Kick-off: flow gripper with side mounting arm

Builders of gantry cells for cut fabric, foam and carbon plies want a pneumatic flow gripper: a suction head with its own vacuum generator that moves much air at a weak vacuum, because their goods leak. They order from stock against a data sheet and fit rows of heads, so any unit must replace any other without resetting. We plan 1,500 a year.

**Performance at 5 bar**
- Suction flow 650 l/min free; vacuum 121 mbar shut off.
- Payload 1.2 kg: airtight work, lifted gently on a 50 mm cup, safety factor two.
- Air use at most 220 l/min, alike within ±10% from unit to unit.
- On command, push clinging work off that cup with at least 5 N. The exhaust stays open.
- Lint must pass: clear way at least 10 mm.

**Fit**
- Cup thread M20 x 1. Supply G1/8, blow-off M5, with valves on the machine. Exhaust hose 19 mm bore.
- The head hangs from a vertical G1/4 stem whose axis is 42 mm beside the pick axis.
- Heads with small cups stand at 30 mm pitch, so at most 28 mm wide; 80 mm long and 85 mm high, without cup and fittings.
- At most 120 g, since a gantry carries many.

**Conditions**
- Dry air or neutral gas, 1 to 5 bar, filtered to 40 microns; 5 to 60 °C; fibre dust.
- Survive a 300 N knock, sideways on the exhaust end or upward on the suction end.
- A bent mount or exhaust connection is replaced on site with hand tools, without changing the air figures.

**Cost and shop**
Works cost at most €80, with at most €5,000 for special tooling. We are a small turning and milling shop working from bar. Our small drills reach twelve diameters deep, and we have nobody to lap or match pieces by hand.

# The design

**Much air, little vacuum, and lint**

The payload comes first, because it tells me whether the vacuum is enough. A 50 mm cup has 1,963 mm², so 121 mbar pulls 24 N. With a factor of two that holds 1.2 kg. The structure hardly notices this; the 300 N knock sizes it.

The usual ejector has a nozzle in the middle of the bore. At about 190 l/min it would need a hole near 1.9 mm and a holder across the stream, just where lint has to pass. I blow the drive air in from the wall instead: a ring chamber feeds a thin ring slit, and the jet clings to a rounded lip, turns up into a straight throat and drags the suction air along. The bore stays open and nothing moves.

The slit runs at about 15.2 mm diameter with a gap of 0.06 mm, so its area is π x 15.2 x 0.06 = 2.9 mm². Choked at 5 bar, with a flow coefficient of 0.93, it passes 190 l/min. A larger ring looks attractive for the cup side, but at 30 mm diameter the same area leaves a gap of 0.03 mm, and the 40 micron filter would let through grit that blocks it.

190 l/min is 3.8 g/s. At about 480 m/s that gives 1.8 N of thrust. Across a 12 mm throat (113 mm²) this is about 160 mbar before losses, so 121 mbar needs three quarters of it. A 14 mm throat gives only 117 mbar even without losses. A 10 mm throat has no margin for lint, and 650 l/min would run through it at 138 m/s instead of 96 m/s. So 12 mm it is. Above the throat a cone of about 4 degrees opens to 16 mm at the exhaust mouth, to win back pressure. The height limit leaves room for that length.

**A 0.06 mm gap without hand work**

Each 0.003 mm of gap is 5% of the air use. A shim between two plates, or a separate sleeve, adds tolerances that somebody would have to match. I make the gap a step on one piece: the body's seat face rests on the plate's flat top, and the lip stands 0.06 mm back from that face. One tool turns both in one pass and holds ±0.003 mm. Any body then goes with any plate. The seals lie in grooves, so metal seats on metal. The slit faces stay masked when the pieces are anodised, since a 10 micron film that grows unevenly could use up the tolerance.

The sleeve with its lip belongs to the body and has a 2 mm wall, thinned to 0.8 mm where the supply port's core hole bites into it. The lip has a 1.5 mm radius on the throat side and 0.3 mm outside. The chamber round it is 2 mm wide and 4.5 mm deep, so each way round offers 9 mm², three times the slit.

**Three plates, narrowed to 25 mm**

A round stack needs 36 mm for its screws and ports, and heads at 30 mm pitch don't allow that. I turn plate and body as 36 mm rounds and mill the sides to 25 mm. Four M3 screws from below hold the plate and four from above hold the arm, in the same four through-tapped holes of the body. They enter by 6.4 and 7.4 mm, which the body's 15.1 mm takes.

Making arm and body one piece would save a joint, but a lump 42 mm off the axis would swing in the lathe while it cuts the slit, and a bent mount would cost the whole ejector. So the arm is separate, milled from flat bar. It bears on the body's top face, and a 20 mm collar centres it. The exhaust nozzle screws into the arm, not the body, and ends 0.3 mm short of the collar, so neither its 8 N m nor a twisted hose reaches the slit.

The arm's 9 mm is 2.8 mm for the collar seat and 6.2 mm for the nozzle's M18 x 1 thread. An upward knock of 300 N on the nose's far edge bends it with 300 x 52 = 15.6 N m at the stem. Beside the G1/4 thread 11.8 mm of width remain, so the stress is 15,600 / (11.8 x 9² / 6), about 98 MPa, against some 240 MPa yield.

A sideways knock acts 34 mm above the nozzle's seat. At the relief behind its thread (16.6 mm outside, 13 mm bore) that bends with about 38 MPa, and the tightening adds 26 MPa. At a friction of about 0.17 the 8 N m clamps with about 2.2 kN. About the hexagon's edge, 10.5 mm out, that resists 23 N m against 10.2 N m, so the nozzle doesn't tip off its seat.

All four made pieces are 6061-T6. In steel they would weigh about 230 g. Moulded plastic would need tools that 1,500 a year and €5,000 don't carry, and couldn't hold the slit.

**Ports, and getting the work off**

The supply enters opposite the arm, clear of the stem. Its core hole ends 0.8 mm from the throat, which is what makes the body 34 mm long. The blow-off port faces the other way, under the arm, 7.1 mm below its underside: just enough for a fitting 14 mm across.

With the exhaust open, a jet blown across the inlet has no thrust toward the work. Closing the exhaust would need a valve in the dust. Instead a 1.5 mm push jet leaves the throat wall 35 degrees off the axis and aims out through the nose. It passes 2 g/s at about 465 m/s, and the 0.76 N of that along the 13 mm bore is 57 mbar before losses, or 11 N on the cup.

A weaker cross jet sweeps the inlet. Its air comes down through a 1 mm riser, sealed at the joint. The cross drilling starts at the supply end, crosses the bore and meets the riser in the far wall. Drilling from the arm's side would be shorter, but then the plug would lie in the blow-off line and bear up to 5 bar whenever lint clogs the jet's mouth. This way it is 27 mm deep, which at twelve diameters means 2.25 mm. A pressed 2.381 mm steel ball closes the entry.

**Building and mending it**

Bought parts are the eight countersunk screws, two 2.5 x 6 dowels, the ball and two NBR O-rings of 1 mm cord, squeezed 20%. NBR suits 5 to 60 °C. There are no cables; the two air hoses have 4 mm bore.

The ball goes into the plate, the dowels into the body, the rings into their grooves. The body is set on the plate and its screws come from below at 0.8 N m, so the stack is never turned over. Arm and upper screws follow. The dowels sit off both centre lines, so plate and arm fit one way only. The nozzle goes in last with removable threadlocker, because its hexagon can overhang the screw heads. On site, nozzle and arm come off in the reverse order, and the plate joint stays closed.

**Check against the brief**

- Flow 650 l/min and vacuum 121 mbar: to be tested; the thrust leaves about a quarter for losses at shut-off.
- Payload 1.2 kg: follows from the vacuum, so to be tested with it. At 5 m/s² it falls to about 0.8 kg, and leaking work takes more off.
- Air use: not settled. The slit's tolerance gives 181 to 200 l/min against at most 220, but a flow coefficient of 1 instead of 0.93 would make it 215, before the plate's flatness. The coefficient is to be measured.
- Spread ±10%: to be tested on every unit; the slit gives ±5%, which leaves 0.003 mm for the plate's flatness, to be set on its drawing.
- Release 5 N: to be tested; 11 N before losses.
- Clear way: met, 12 mm at the throat against 10.
- Interfaces: threads, hose size and the 42 mm offset are met. The supply port's seal isn't shown: the end flat is only 11.8 mm wide round a 10.5 mm mouth, which leaves 0.65 mm a side. Before release the flat must grow, or a fitting be named that seals on it.
- Size: met, 72 x 25 x 73.1 mm against 80 x 28 x 85.
- Mass: met, 88 g as drawn against 120.
- Filter: met, though 0.06 mm over 40 microns is a small margin, and dirty air will show here first.
- Temperature: met, NBR takes about -30 to 100 °C.
- Gas at 5 bar: met. Air and nitrogen attack neither NBR nor aluminium, and the sleeve's 0.8 mm wall, taken as a flat disc, bears 0.75 x 0.5 x (4.4 / 0.8)², about 11 MPa.
- Fibre dust: to be tested, above all in the slit, which lies open to the throat.
- Knock 300 N: the sections worked out above hold, with 98 and 64 MPa against 240; the whole head is to be tested. Sideways, the stem's lock nut must also resist 12.6 N m; its tightening torque is still to be worked out.
- Exchange on site: met, with a 21 mm spanner, a T10 key and a spanner for the stem's lock nut; unchanged air figures to be tested.
- Cost: not costed. Bar stock, no moulds and no matching serve it, but works cost against €80 and special tooling against €5,000 must be worked out.

One hazard isn't closed. The open bore stores no vacuum, so the work drops when the air fails. Up to 1.2 kg could then hit someone, so the data sheet must demand for every cell a fence round the heads' whole travel, with a gate that stays locked while any head holds work. The buyers must still be asked whether their cells can have it.

design.py (build123d, millimetres) builds the pieces and their assembly, and ends with product, the parts list, where each made piece names the folder of its shop programs. Its other words: bodies: what moves as one, the first standing still; joins: how the copies of a body hold; joints: a tree, each at 0 in the pose drawn; order: each copy with the way it comes from, and how far; stands: false if it is held, hung or bolted down; mounted: what a wall, door or bench holds; part_of: the larger machine; carries: the load of its use; yearly: how many are made in a year; spec: the ratings, loads, sizes and flows of such a product; drives: what moves each axis; tools: tool points with their payload.

FILE: design.py
"""Flow gripper with a side mounting arm: a ring-slit (Coanda) ejector in a stack of three plates.

Suction: G1/8 port > ring chamber > ring slit > round the lip into the throat > cone > exhaust spigot.

Blow-off: M5 port > push jet in the throat, which blows down through the nose onto the work;
and M5 port > transfer drilling > riser > cross jet, which sweeps the inlet.
Nothing moves; both valves belong to the machine that carries the gripper."""

from math import cos, radians, sin, tan

from build123d import *


# Outline of the stack: a round with flats. At each joint a pilot centres the plates, and a dowel clocks them.
STACK_D = 36
WIDTH = 25
EDGE = 0.3  # edge break and lead-in
PILOT_PLAY = 0.04  # every pilot is this much under its H7 bore

# Standard threads
NOSE_D, NOSE_PITCH = 20, 1  # M20x1, ISO 261: takes the suction cup
MOUNT_D, MOUNT_PITCH, MOUNT_DRILL = 13.157, 1.337, 11.8  # G1/4, ISO 228: takes the robot's stem
SUPPLY_D, SUPPLY_PITCH, SUPPLY_DRILL = 9.728, 0.907, 8.8  # G1/8, ISO 228: takes the supply fitting
BLOW_D, BLOW_PITCH, BLOW_DRILL = 5, 0.8, 4.2  # M5, ISO 261: takes the blow-off fitting
NOZZLE_THREAD_D, NOZZLE_PITCH = 18, 1  # M18x1 between nozzle and arm
THREAD_CHAMFER = 0.7
TAP_LEAD = 2.5  # pitches by which a tap's tip runs ahead of the full thread

# Stack screws: countersunk, DIN 7991 M3, four from each side, into the same four holes of the body
SCREW_D, SCREW_PITCH, SCREW_DRILL = 3, 0.5, 2.5
SCREW_HEAD_D, SCREW_HEAD_H, SCREW_RIM_H = 6, 1.7, 0.2
SOCKET_DEPTH, HEX_KEY = 1.2, 2
STAR_D, STAR_LOBE_D = 2.8, 1  # T10
ARM_SCREW_L, PLATE_SCREW_L = 16, 12
SCREW_CIRCLE_D, SCREW_ANGLE = 28.5, 30
SCREW_CLEAR_D, SCREW_SINK_D = 3.4, 7.2
SCREW_MOUTH_D = 3.4  # chamfer of the tapped holes
SCREW_X = SCREW_CIRCLE_D / 2 * cos(radians(SCREW_ANGLE))
SCREW_Y = SCREW_CIRCLE_D / 2 * sin(radians(SCREW_ANGLE))
SCREWS = [(SCREW_X, SCREW_Y), (-SCREW_X, SCREW_Y), (-SCREW_X, -SCREW_Y), (SCREW_X, -SCREW_Y)]
HEAD_SUNK = (SCREW_SINK_D - SCREW_HEAD_D) / 2 - SCREW_RIM_H

# Dowels, ISO 2338: pressed into the body, and off both centre lines, so that plate and arm fit one way only
DOWEL_D, DOWEL_L = 2.5, 6
DOWEL_X, DOWEL_Y = 9, 10  # the arm's lies at +Y and the plate's at -Y
DOWEL_SEAT_D, DOWEL_SEAT_L = DOWEL_D - 0.02, 3  # reamed tight; the dowel stops on its step
DOWEL_DRILL, DOWEL_CLEAR_D = 2.25, 2.6  # under the seat, and in plate and arm
DOWEL_HOLE_L, DOWEL_MOUTH_D = 3.6, 3.2

# O-rings, NBR 70, squeezed by 20%; they lie in grooves, so metal seats on metal
CORD = 1
GLAND_DEPTH = 0.8
FACE_SEAL_D, RISER_SEAL_D = 20.5, 2  # bores

# Nose plate. Origin: on the bore, in the lower face.
PLATE_L, PLATE_T = 35, 6
REGISTER_D, REGISTER_H = 33, 1.2
LEDGE_EDGE = 0.2
NOSE_L, NOSE_THREAD_L, NOSE_RELIEF_D = 4.5, 3, 18.6
INLET_D, INLET_FLARE_R = 13, 1.5
FACE_GROOVE_W = 1.5
FACE_GROOVE_D = FACE_SEAL_D + 2 * CORD  # outer wall, which the air presses the ring against
JET_Z = 2  # cross jet
JET_D, JET_L = 2.25, 27  # since a drill reaches 12 diameters
JET_POINT = JET_D / 2 / tan(radians(59))  # the drill's point
BALL_D = 2.381  # 3/32 inch
BALL_SEAT_D, BALL_SEAT_L = BALL_D - 0.03, 1.85  # reamed tight; the ball stops on its step
BALL_MOUTH_D, BALL_SUNK = 2.6, 0.1
RISER_D, RISER_X = 1, 13.8  # meters the cross jet to about 40 l/min at 5 bar
RISER_POCKET_D = 4.1
RISER_ANGLE, RISER_L = 50, 5.5  # from the pocket's floor, under the face seal, into the end of the cross jet

# Body. Origin: on the bore, in the seat face: the floor of the recess that sits on the plate.
ARM_HEIGHT, PORT_HEIGHT = 21.1, 13.1  # above the plate's lower face
BODY_L, BODY_H = 34, ARM_HEIGHT - PLATE_T
RECESS_DEPTH = REGISTER_H - 0.1  # so that only the seat face bears
COLLAR_D, COLLAR_H = 20, 2.5  # centres the arm
COLLAR_TOP = BODY_H + COLLAR_H

# Ejector, in one piece with the body. The slit is the step from the seat face up to the lip, on the plate's flat top.
# One tool turns both faces in one pass, which holds the step to +-0.003, so any body goes with any plate.
# The slit is pi x 15.2 x 0.06 = 2.9 mm2; choked, at a flow coefficient of 0.93, it passes 63 l/min at 1 bar and 190 at 5.
# The jet's thrust, 1.1 N at 3 bar and 1.8 N at 5, gives 96 and 156 mbar across the throat before losses.
SLIT = 0.06
SLEEVE_D, CHAMBER_D, CHAMBER_H = 16, 20, 4.5  # each half of the ring has three times the slit's area
LIP_INNER_R, LIP_OUTER_R = 1.5, 0.3
THROAT_D, THROAT_L, OUTLET_D = 12, 12, 12.4  # above the throat a cone of 4 degrees begins

# Ports. Each takes a pneumatic fitting's stud up to its face seal: 5.5 to 6.5 long in G1/8, 4 to 5 in M5.
PORT_Z = PORT_HEIGHT - PLATE_T
SUPPLY_THREAD_L, SUPPLY_DEPTH = 6.5, 10.2  # full thread, and flat-bottomed core hole
SUPPLY_MOUTH_D = 10.5
BLOW_Z = 8  # over the chamber's roof, with room under the arm for a fitting 14 across
BLOW_THREAD_L, BLOW_DEPTH, BLOW_MOUTH_D = 5, 9, 5.4
SUPPLY_TAP_L = SUPPLY_THREAD_L + TAP_LEAD * SUPPLY_PITCH
BLOW_TAP_L = BLOW_THREAD_L + TAP_LEAD * BLOW_PITCH

# Blow-off. The push jet passes 100 l/min at 5 bar and aims out through the nose. Its thrust along the bore, 0.76 N,
# gives 57 mbar in the inlet before losses: 11 N on the largest cup.
PUSH_D, PUSH_ANGLE, PUSH_Z, PUSH_L = 1.5, 35, 5.6, 4.8  # from the throat's wall up into the port's floor
TRANSFER_ANGLE, TRANSFER_L = 25, 7.3  # from the riser up into the port, behind the full thread

# Arm. Origin: on the bore, in the underside.
ARM_T = 9
MOUNT_X = 42
ARM_TIP_X, ARM_CORNER = MOUNT_X + WIDTH / 2, 5
MOUNT_MOUTH_D = 13.8
COLLAR_SEAT_L = COLLAR_H + 0.3  # the arm bears on the body's top face, never on the collar
NOZZLE_MOUTH_D = NOZZLE_THREAD_D + 2 * EDGE  # chamfer of the nozzle's thread

# Nozzle. Origin: on the bore, in the underside of the hexagon, which seats on the arm.
# It ends short of the body, so neither its torque nor a twisted hose reaches the slit.
NOZZLE_THREAD_L = ARM_T - COLLAR_SEAT_L  # four turns engage, and bear 20 MPa at 8 N m
RELIEF_W, NOZZLE_RELIEF_D = 1.6, 16.6
DIFFUSER_D = OUTLET_D + 0.2  # so that no edge stands into the stream; the cone runs on to the mouth
HEX_AF, HEX_CORNER_D, HEX_H, HEX_CHAMFER = 21, 23.5, 4.5, 0.5
HEX_TURN = 36  # where the thread comes tight
SPIGOT_H, SPIGOT_D, SPIGOT_ROOT_R = 38.5, 18, 0.8
BEAD_D, BEAD_TIP_D, BEAD_L, BEAD_TAPER_L, BEAD_R = 19.5, 18.5, 5.5, 4.5, 0.5  # barb for a hose of 19 bore
MOUTH_D, MOUTH_R = 16, 0.3

# Places in the product
PLATE_AT = NOSE_L
BODY_AT = PLATE_AT + PLATE_T
ARM_AT = BODY_AT + BODY_H
NOZZLE_AT = ARM_AT + ARM_T
BALL_X = BALL_SUNK + BALL_D / 2 - PLATE_L / 2

# Turned contours, as (diameter, z) or (diameter, z, corner radius)
NOSE_TIP = [(NOSE_D - 2 * THREAD_CHAMFER, -NOSE_L), (NOSE_D, THREAD_CHAMFER - NOSE_L)]
NOSE_RELIEF = [(NOSE_D, NOSE_THREAD_L - NOSE_L), (NOSE_RELIEF_D, NOSE_THREAD_L - NOSE_L), (NOSE_RELIEF_D, 0)]
RECESS = [(REGISTER_D + 2 * EDGE, -RECESS_DEPTH), (REGISTER_D, EDGE - RECESS_DEPTH), (REGISTER_D, 0)]
SLIT_STEP = [(CHAMBER_D - 1, 0), (SLEEVE_D + 1, SLIT)]  # the rise lies where the chamber is cut away
THROAT = [(THROAT_D, SLIT, LIP_INNER_R), (THROAT_D, THROAT_L)]
OUTLET = (OUTLET_D, COLLAR_TOP)
NOZZLE_TIP = [(NOZZLE_THREAD_D - 2 * THREAD_CHAMFER, -NOZZLE_THREAD_L), (NOZZLE_THREAD_D, THREAD_CHAMFER - NOZZLE_THREAD_L)]
NOZZLE_RELIEF = [(NOZZLE_THREAD_D, -RELIEF_W), (NOZZLE_RELIEF_D, -RELIEF_W), (NOZZLE_RELIEF_D, 0)]
SHOULDER = [(HEX_CORNER_D - 2 * EDGE, 0), (HEX_CORNER_D, EDGE)]
BEAD = [(BEAD_TIP_D, SPIGOT_H, BEAD_R), (BEAD_D, SPIGOT_H - BEAD_TAPER_L)]
BEAD_BACK = [(BEAD_D, SPIGOT_H - BEAD_L, BEAD_R), (SPIGOT_D, SPIGOT_H - BEAD_L)]
SPIGOT_ROOT = (SPIGOT_D, HEX_H, SPIGOT_ROOT_R)
HEX_CROWN = [(HEX_AF, HEX_H), (HEX_CORNER_D, HEX_H - HEX_CHAMFER)]
DIFFUSER = [(MOUTH_D, SPIGOT_H, MOUTH_R), (DIFFUSER_D, -NOZZLE_THREAD_L)]

ON_BASE = (Align.CENTER, Align.CENTER, Align.MIN)
FROM_TOP = (Align.CENTER, Align.CENTER, Align.MAX)


def half_section(contour):
    """The sketch to revolve about Z, from a closed list of (diameter, z[, corner radius])."""
    with BuildSketch(Plane.XZ) as section:
        with BuildLine():
            Polyline([(d / 2, z) for d, z, *_ in contour], close=True)
        make_face()
        for d, z, radius in (corner for corner in contour if len(corner) == 3):
            fillet(section.vertices().sort_by_distance((d / 2, z))[0], radius)
    return section.sketch


def rim(part, z, diameter):
    """The circular edges of that diameter at height z."""
    return part.edges().filter_by(GeomType.CIRCLE).filter_by(lambda e: abs(e.radius - diameter / 2) < 1e-3 and abs(e.arc_center.Z - z) < 1e-3)


def end_face(side, length, z):
    """The plane of an end flat at height z, looking outward; side is 1 under the arm and -1 at the supply port."""
    return Plane((side * length / 2, 0, z), x_dir=(0, 1, 0), z_dir=(side, 0, 0))


def make_nose_plate():
    """Carries the cup, and its top is the flat face of the slit."""
    with BuildPart() as plate:
        # Rim, centring register and flats
        with BuildSketch():
            Circle(STACK_D / 2)
            Rectangle(PLATE_L, WIDTH, mode=Mode.INTERSECT)
        extrude(amount=PLATE_T)
        chamfer(plate.faces().sort_by(Axis.Z)[0].edges(), EDGE)
        chamfer(plate.edges().group_by(Axis.Z)[-1].filter_by(Axis.X), EDGE)
        register, rim_top = REGISTER_D - PILOT_PLAY, PLATE_T - REGISTER_H
        step = [
            (register - 2 * EDGE, PLATE_T),
            (register, PLATE_T - EDGE),
            (register, rim_top),
            (STACK_D - 2 * EDGE, rim_top),
            (STACK_D + 2 * EDGE, rim_top - 2 * EDGE),
            (STACK_D + 2 * EDGE, PLATE_T),
        ]
        revolve(half_section(step), Axis.Z, mode=Mode.SUBTRACT)

        # Edge break on the ledge that stands out beyond the body at each end
        with BuildSketch(Plane.XZ), Locations((PLATE_L / 2, rim_top), (-PLATE_L / 2, rim_top)):
            RegularPolygon(LEDGE_EDGE, 4)
        extrude(amount=WIDTH / 2, both=True, mode=Mode.SUBTRACT)

        # Threaded nose and flared inlet
        revolve(half_section([(0, -NOSE_L), *NOSE_TIP, *NOSE_RELIEF, (0, 0)]), Axis.Z)
        Hole(INLET_D / 2)
        fillet(rim(plate, -NOSE_L, INLET_D), INLET_FLARE_R)
        chamfer(rim(plate, PLATE_T, INLET_D), EDGE)

        # Countersunk screw holes
        with Locations(Plane.XY.reverse()), Locations(*SCREWS):
            CounterSinkHole(SCREW_CLEAR_D / 2, SCREW_SINK_D / 2, counter_sink_angle=90)

        # Groove for the face seal round the chamber
        with BuildSketch(Plane.XY.offset(PLATE_T)):
            Circle(FACE_GROOVE_D / 2)
            Circle(FACE_GROOVE_D / 2 - FACE_GROOVE_W, mode=Mode.SUBTRACT)
        extrude(amount=-GLAND_DEPTH, mode=Mode.SUBTRACT)

        # Cross jet: one drilling from the supply end, across the inlet and on to the riser.
        # The ball closes the drill's way in; on this side it never bears the blow-off's 5 bar.
        with Locations(end_face(-1, PLATE_L, JET_Z)):
            Cylinder(JET_D / 2, JET_L, align=FROM_TOP, mode=Mode.SUBTRACT)
            with Locations((0, 0, -JET_L)):
                Cone(0, JET_D / 2, JET_POINT, align=FROM_TOP, mode=Mode.SUBTRACT)
            Cylinder(BALL_SEAT_D / 2, BALL_SEAT_L, align=FROM_TOP, mode=Mode.SUBTRACT)
            Cone(BALL_SEAT_D / 2, BALL_MOUTH_D / 2, (BALL_MOUTH_D - BALL_SEAT_D) / 2, align=FROM_TOP, mode=Mode.SUBTRACT)

        # Riser with the pocket for its seal
        with Locations((RISER_X, 0, PLATE_T - GLAND_DEPTH)):
            Cylinder(RISER_POCKET_D / 2, GLAND_DEPTH, align=ON_BASE, mode=Mode.SUBTRACT)
            Cylinder(RISER_D / 2, 2 * RISER_L, rotation=(0, RISER_ANGLE, 0), mode=Mode.SUBTRACT)

        # Hole for the dowel
        with Locations((DOWEL_X, -DOWEL_Y, PLATE_T)):
            CounterSinkHole(DOWEL_CLEAR_D / 2, DOWEL_MOUTH_D / 2, DOWEL_HOLE_L, counter_sink_angle=90)
    return plate.part


def make_body():
    """The ejector: ring chamber, sleeve with the Coanda lip, and throat. It holds both ports and takes all eight screws."""
    with BuildPart() as body:
        # Block and collar
        with BuildSketch(Plane.XY.offset(-RECESS_DEPTH)):
            Circle(STACK_D / 2)
            Rectangle(BODY_L, WIDTH, mode=Mode.INTERSECT)
        extrude(amount=RECESS_DEPTH + BODY_H)
        chamfer(body.faces().sort_by(Axis.Z)[-1].edges(), EDGE)
        chamfer(rim(body, -RECESS_DEPTH, STACK_D), EDGE)
        with Locations((0, 0, BODY_H)):
            Cylinder((COLLAR_D - PILOT_PLAY) / 2, COLLAR_H, align=ON_BASE)
        chamfer(rim(body, COLLAR_TOP, COLLAR_D - PILOT_PLAY), EDGE)

        # Recess for the plate's register; the side flats cut it open, which makes the step in the seam.
        # Seat face, lip, throat and the start of the cone
        revolve(half_section([(0, -RECESS_DEPTH), *RECESS, *SLIT_STEP, *THROAT, OUTLET, (0, COLLAR_TOP)]), Axis.Z, mode=Mode.SUBTRACT)

        # Ring chamber, which leaves the sleeve standing
        with BuildSketch():
            Circle(CHAMBER_D / 2)
            Circle(SLEEVE_D / 2, mode=Mode.SUBTRACT)
        extrude(amount=CHAMBER_H, mode=Mode.SUBTRACT)
        fillet(rim(body, SLIT, SLEEVE_D), LIP_OUTER_R)

        # Screw holes, tapped through
        with Locations(Plane.XY.offset(BODY_H), Plane.XY.reverse()), Locations(*SCREWS):
            CounterSinkHole(SCREW_D / 2, SCREW_MOUTH_D / 2, counter_sink_angle=90)

        # Seats for the dowels, one in each joint face
        with Locations(Location((DOWEL_X, DOWEL_Y, BODY_H)), Location((DOWEL_X, -DOWEL_Y, 0), (180, 0, 0))):
            CounterSinkHole(DOWEL_SEAT_D / 2, DOWEL_MOUTH_D / 2, DOWEL_SEAT_L, counter_sink_angle=90)
            Hole(DOWEL_DRILL / 2, DOWEL_HOLE_L)

        # Supply port, which cuts into the chamber's roof; the threads of both ports are drawn to the tap's tip
        with Locations(end_face(-1, BODY_L, PORT_Z)):
            CounterSinkHole(SUPPLY_D / 2, SUPPLY_MOUTH_D / 2, SUPPLY_TAP_L, counter_sink_angle=90)
            Hole(SUPPLY_DRILL / 2, SUPPLY_DEPTH)

        # Blow-off port, the push jet from its floor into the throat, and the transfer drilling down to the riser
        with Locations(end_face(1, BODY_L, BLOW_Z)):
            CounterSinkHole(BLOW_D / 2, BLOW_MOUTH_D / 2, BLOW_TAP_L, counter_sink_angle=90)
            Hole(BLOW_DRILL / 2, BLOW_DEPTH)
        with Locations(Location((THROAT_D / 2, 0, PUSH_Z), (0, PUSH_ANGLE, 0))):
            Cylinder(PUSH_D / 2, 2 * PUSH_L, mode=Mode.SUBTRACT)
        with Locations(Location((RISER_X, 0, 0), (0, -TRANSFER_ANGLE, 0))):
            Cylinder(RISER_D / 2, 2 * TRANSFER_L, mode=Mode.SUBTRACT)
    return body.part


def make_arm():
    """Covers the body, carries the nozzle, and reaches sideways to the mounting thread."""
    with BuildPart() as arm:
        with BuildSketch() as outline:
            Circle(STACK_D / 2)
            Rectangle(BODY_L, WIDTH, mode=Mode.INTERSECT)
            Rectangle(ARM_TIP_X, WIDTH, align=(Align.MIN, Align.CENTER))
            chamfer(outline.vertices().group_by(Axis.X)[-1], ARM_CORNER)
        extrude(amount=ARM_T)
        chamfer(arm.edges().filter_by(Axis.Z, reverse=True), EDGE)

        # Thread for the nozzle, and the seat for the body's collar, with their lead-ins
        with Locations((0, 0, ARM_T)):
            CounterSinkHole(NOZZLE_THREAD_D / 2, NOZZLE_MOUTH_D / 2, counter_sink_angle=90)
        Cylinder(COLLAR_D / 2, COLLAR_SEAT_L, align=ON_BASE, mode=Mode.SUBTRACT)
        chamfer(rim(arm, 0, COLLAR_D), EDGE)

        # Hole for the dowel
        with Locations(Location((DOWEL_X, DOWEL_Y, 0), (180, 0, 0))):
            CounterSinkHole(DOWEL_CLEAR_D / 2, DOWEL_MOUTH_D / 2, DOWEL_HOLE_L, counter_sink_angle=90)

        # Mounting thread, chamfered at both ends
        with Locations(Plane.XY.offset(ARM_T), Plane.XY.reverse()), Locations((MOUNT_X, 0)):
            CounterSinkHole(MOUNT_D / 2, MOUNT_MOUTH_D / 2, counter_sink_angle=90)

        # Countersunk screw holes
        with Locations(Plane.XY.offset(ARM_T)), Locations(*SCREWS):
            CounterSinkHole(SCREW_CLEAR_D / 2, SCREW_SINK_D / 2, counter_sink_angle=90)
    return arm.part


def make_nozzle():
    """Conical diffuser and hose spigot, screwed into the arm."""
    with BuildPart() as nozzle:
        below, above = [*NOZZLE_TIP, *NOZZLE_RELIEF, *SHOULDER], [*BEAD, *BEAD_BACK, SPIGOT_ROOT, *HEX_CROWN]
        revolve(half_section([*DIFFUSER, *below, *reversed(above)]), Axis.Z)

        # Spanner flats
        with BuildSketch():
            Circle(HEX_CORNER_D)
            RegularPolygon(HEX_AF / 2, 6, major_radius=False, mode=Mode.SUBTRACT)
        extrude(amount=HEX_H, mode=Mode.SUBTRACT)
    return nozzle.part


def make_dowel():
    with BuildPart() as dowel:
        Cylinder(DOWEL_D / 2, DOWEL_L, align=ON_BASE)
        chamfer(dowel.edges().filter_by(GeomType.CIRCLE), DOWEL_D / 10)
    return dowel.part


def make_screw(length, star=False):
    """M3 to the sizes of DIN 7991, with its hexagon or with a hexalobular socket; the origin is the middle of the head's top."""
    with BuildPart() as screw:
        revolve(half_section([
            (0, 0), (SCREW_HEAD_D, 0), (SCREW_HEAD_D, -SCREW_RIM_H), (SCREW_D, -SCREW_HEAD_H),
            (SCREW_D, EDGE - length), (SCREW_D - 2 * EDGE, -length), (0, -length)]), Axis.Z)
        with BuildSketch():
            if star:
                Circle(STAR_D / 2)
                with PolarLocations(STAR_D / 2 + STAR_LOBE_D / 8, 6):
                    Circle(STAR_LOBE_D / 2, mode=Mode.SUBTRACT)
            else:
                RegularPolygon(HEX_KEY / 2, 6, major_radius=False)
        extrude(amount=-SOCKET_DEPTH, mode=Mode.SUBTRACT)
    return screw.part


def make_o_ring(bore):
    with BuildPart() as ring:
        Torus((bore + CORD) / 2, CORD / 2)
    return ring.part


def make_ball():
    with BuildPart() as ball:
        Sphere(BALL_D / 2)
    return ball.part


if __name__ == "__main__":
    arm_screw, plate_screw = make_screw(ARM_SCREW_L, star=True), make_screw(PLATE_SCREW_L)
    dowel = make_dowel()
    assembly = Compound(children=[
        Location((0, 0, PLATE_AT)) * make_nose_plate(),  # Nose plate-1
        Location((0, 0, BODY_AT)) * make_body(),  # Body-1
        Location((0, 0, ARM_AT)) * make_arm(),  # Arm-1
        Location((0, 0, NOZZLE_AT), (0, 0, HEX_TURN)) * make_nozzle(),  # Nozzle-1
        *[Location((x, y, NOZZLE_AT - HEAD_SUNK)) * arm_screw for x, y in SCREWS],  # Arm screw
        *[Location((x, y, PLATE_AT + HEAD_SUNK), (180, 0, 0)) * plate_screw for x, y in SCREWS],  # Plate screw
        Location((BALL_X, 0, PLATE_AT + JET_Z)) * make_ball(),  # Plug ball-1
        Location((DOWEL_X, -DOWEL_Y, BODY_AT + DOWEL_SEAT_L - DOWEL_L)) * dowel,  # Dowel-1
        Location((DOWEL_X, DOWEL_Y, ARM_AT - DOWEL_SEAT_L)) * dowel,  # Dowel-2
        Location((0, 0, BODY_AT - GLAND_DEPTH / 2)) * make_o_ring(FACE_SEAL_D),  # Face seal-1
        Location((RISER_X, 0, BODY_AT - GLAND_DEPTH / 2)) * make_o_ring(RISER_SEAL_D),  # Riser seal-1
    ])


def thread(male, d, pitch, start, end):
    return {"male": male, "d": d, "pitch": pitch, "from": list(start), "to": list(end)}


def four(name):
    return [f"{name}-{n}" for n in range(1, len(SCREWS) + 1)]


ALLOY = "aluminium 6061-T6"
UP, DOWN = [0, 0, 1], [0, 0, -1]
HOLDING_N = 24  # the most it can pull: 121 mbar on the largest cup, of 50, which is an accessory
PAYLOAD_KG = 1.2
KNOCK_N = 300

# No motor, sensor, cable or board: the only supply is air at 1 to 5 bar, through hoses of 4 bore.
product = {
    "name": "Flow gripper with side mounting arm",
    "yearly": 1500,
    "pieces": {
        # The four aluminium pieces are anodised in their natural colour, and their finish names only the metal
        "Nose plate": {"folder": "nose_plate", "material": ALLOY, "finish": "aluminium", "threads": [
            thread(True, NOSE_D, NOSE_PITCH, (0, 0, -NOSE_L), (0, 0, NOSE_THREAD_L - NOSE_L))]},
        "Body": {"folder": "body", "material": ALLOY, "finish": "aluminium", "threads": [
            thread(False, SUPPLY_D, SUPPLY_PITCH, (-BODY_L / 2, 0, PORT_Z), (SUPPLY_THREAD_L - BODY_L / 2, 0, PORT_Z)),
            thread(False, BLOW_D, BLOW_PITCH, (BODY_L / 2, 0, BLOW_Z), (BODY_L / 2 - BLOW_THREAD_L, 0, BLOW_Z)),
            *[thread(False, SCREW_D, SCREW_PITCH, (x, y, BODY_H), (x, y, 0)) for x, y in SCREWS]]},
        "Arm": {"folder": "arm", "material": ALLOY, "finish": "aluminium", "threads": [
            thread(False, NOZZLE_THREAD_D, NOZZLE_PITCH, (0, 0, ARM_T), (0, 0, COLLAR_SEAT_L)),
            thread(False, MOUNT_D, MOUNT_PITCH, (MOUNT_X, 0, ARM_T), (MOUNT_X, 0, 0))]},
        "Nozzle": {"folder": "nozzle", "material": ALLOY, "finish": "matt aluminium", "threads": [
            thread(True, NOZZLE_THREAD_D, NOZZLE_PITCH, (0, 0, -NOZZLE_THREAD_L), (0, 0, -RELIEF_W))]},
        "Arm screw": {"bought": f"countersunk screw like DIN 7991 M{SCREW_D}x{ARM_SCREW_L}, hexalobular T10, with locking patch", "material": "bolt steel 23MnB4", "finish": "zinc steel", "threads": [
            thread(True, SCREW_D, SCREW_PITCH, (0, 0, -SCREW_HEAD_H), (0, 0, -ARM_SCREW_L))]},
        "Plate screw": {"bought": f"countersunk screw DIN 7991 M{SCREW_D}x{PLATE_SCREW_L}, hex socket, with locking patch", "material": "stainless steel 304", "finish": "stainless steel", "threads": [
            thread(True, SCREW_D, SCREW_PITCH, (0, 0, -SCREW_HEAD_H), (0, 0, -PLATE_SCREW_L))]},
        "Plug ball": {"bought": f"BALL {BALL_D}", "finish": "stainless steel"},
        "Dowel": {"bought": f"ISO2338 {DOWEL_D}x{DOWEL_L}", "finish": "stainless steel"},
        "Face seal": {"bought": f"ORING {FACE_SEAL_D}x{CORD}", "material": "rubber NBR", "finish": "black rubber"},
        "Riser seal": {"bought": f"ORING {RISER_SEAL_D}x{CORD}", "material": "rubber NBR", "finish": "black rubber"},
    },
    "bodies": {"gripper": ["Arm-1"]},
    "joints": [],
    "drives": [],
    # The screws take 0.8 N m. The nozzle takes 8 N m and a removable threadlocker, so that a twisted exhaust hose
    # can't undo it and the bare threads don't gall; it is listed as a plain thread
    "joins": [["Plug ball-1", "Nose plate-1", "press"], ["Dowel-1", "Body-1", "press"], ["Dowel-2", "Body-1", "press"]],
    # The stack is built upright and never turned over: the plate is held by its rim, and its screws go in from below.
    # The nozzle goes in last, since its hexagon overhangs the arm's screws; it is screwed in, not pushed
    "order": [
        {"put": ["Nose plate-1"]},
        {"put": ["Plug ball-1"], "from": [-1, 0, 0], "travel": 5},
        {"put": ["Face seal-1", "Riser seal-1"], "from": UP, "travel": 5},
        {"group": "dowelled body", "steps": [
            {"put": ["Body-1"]},
            {"put": ["Dowel-1"], "from": DOWN, "travel": 10},
            {"put": ["Dowel-2"], "from": UP, "travel": 10}]},
        {"put": ["@dowelled body"], "from": UP, "travel": 10},
        {"put": four("Plate screw"), "from": DOWN, "travel": 20},
        {"put": ["Arm-1"], "from": UP, "travel": 15},
        {"put": four("Arm screw"), "from": UP, "travel": 20},
        {"put": ["Nozzle-1"], "from": UP, "travel": 30},
    ],
    "stands": False,
    "mounted": ["Arm-1"],  # by its G1/4 thread, on the robot's stem with a lock nut
    "part_of": "handling robot",
    "tools": [{"on": "Nose plate-1", "at": [0, 0, 0], "payload_kg": PAYLOAD_KG}],
    "carries": [{"on": ["Nose plate-1"], "newtons": HOLDING_N}],
    "spec": {
        "size": [72, 25, 73.1],
        "grams": 95,
        "mates": [["Nose plate-1", "M20x1"], ["Arm-1", "G1/4"], ["Body-1", "G1/8"], ["Body-1", "M5"]],
        "loads": [
            {"in": "Body-1", "bar": 5},
            {"on": "Nozzle-1", "newtons": KNOCK_N, "way": [0, 1, 0], "at": [0, -BEAD_D / 2, NOZZLE_AT + SPIGOT_H - BEAD_TAPER_L]},
            {"on": "Nose plate-1", "newtons": KNOCK_N, "way": UP, "at": [0, (INLET_D + NOSE_D) / 4, 0]},
        ],
        "flows": [
            {"of": "air", "bar": 5, "in": [1 - BODY_L / 2, 0, BODY_AT + PORT_Z], "out": [0, 0, NOZZLE_AT + SPIGOT_H - 1], "bore": SLIT},
            # Suction air: its 0.12 bar lies below the room's pressure, not above
            {"of": "air", "bar": 0.12, "in": [0, 0, 1], "out": [0, 0, NOZZLE_AT + SPIGOT_H - 1], "bore": THROAT_D},
            # Blow-off air, through the push jet
            {"of": "air", "bar": 5, "in": [BODY_L / 2 - 1, 0, BODY_AT + BLOW_Z], "out": [0, 0, 1], "bore": PUSH_D},
        ],
    },
}
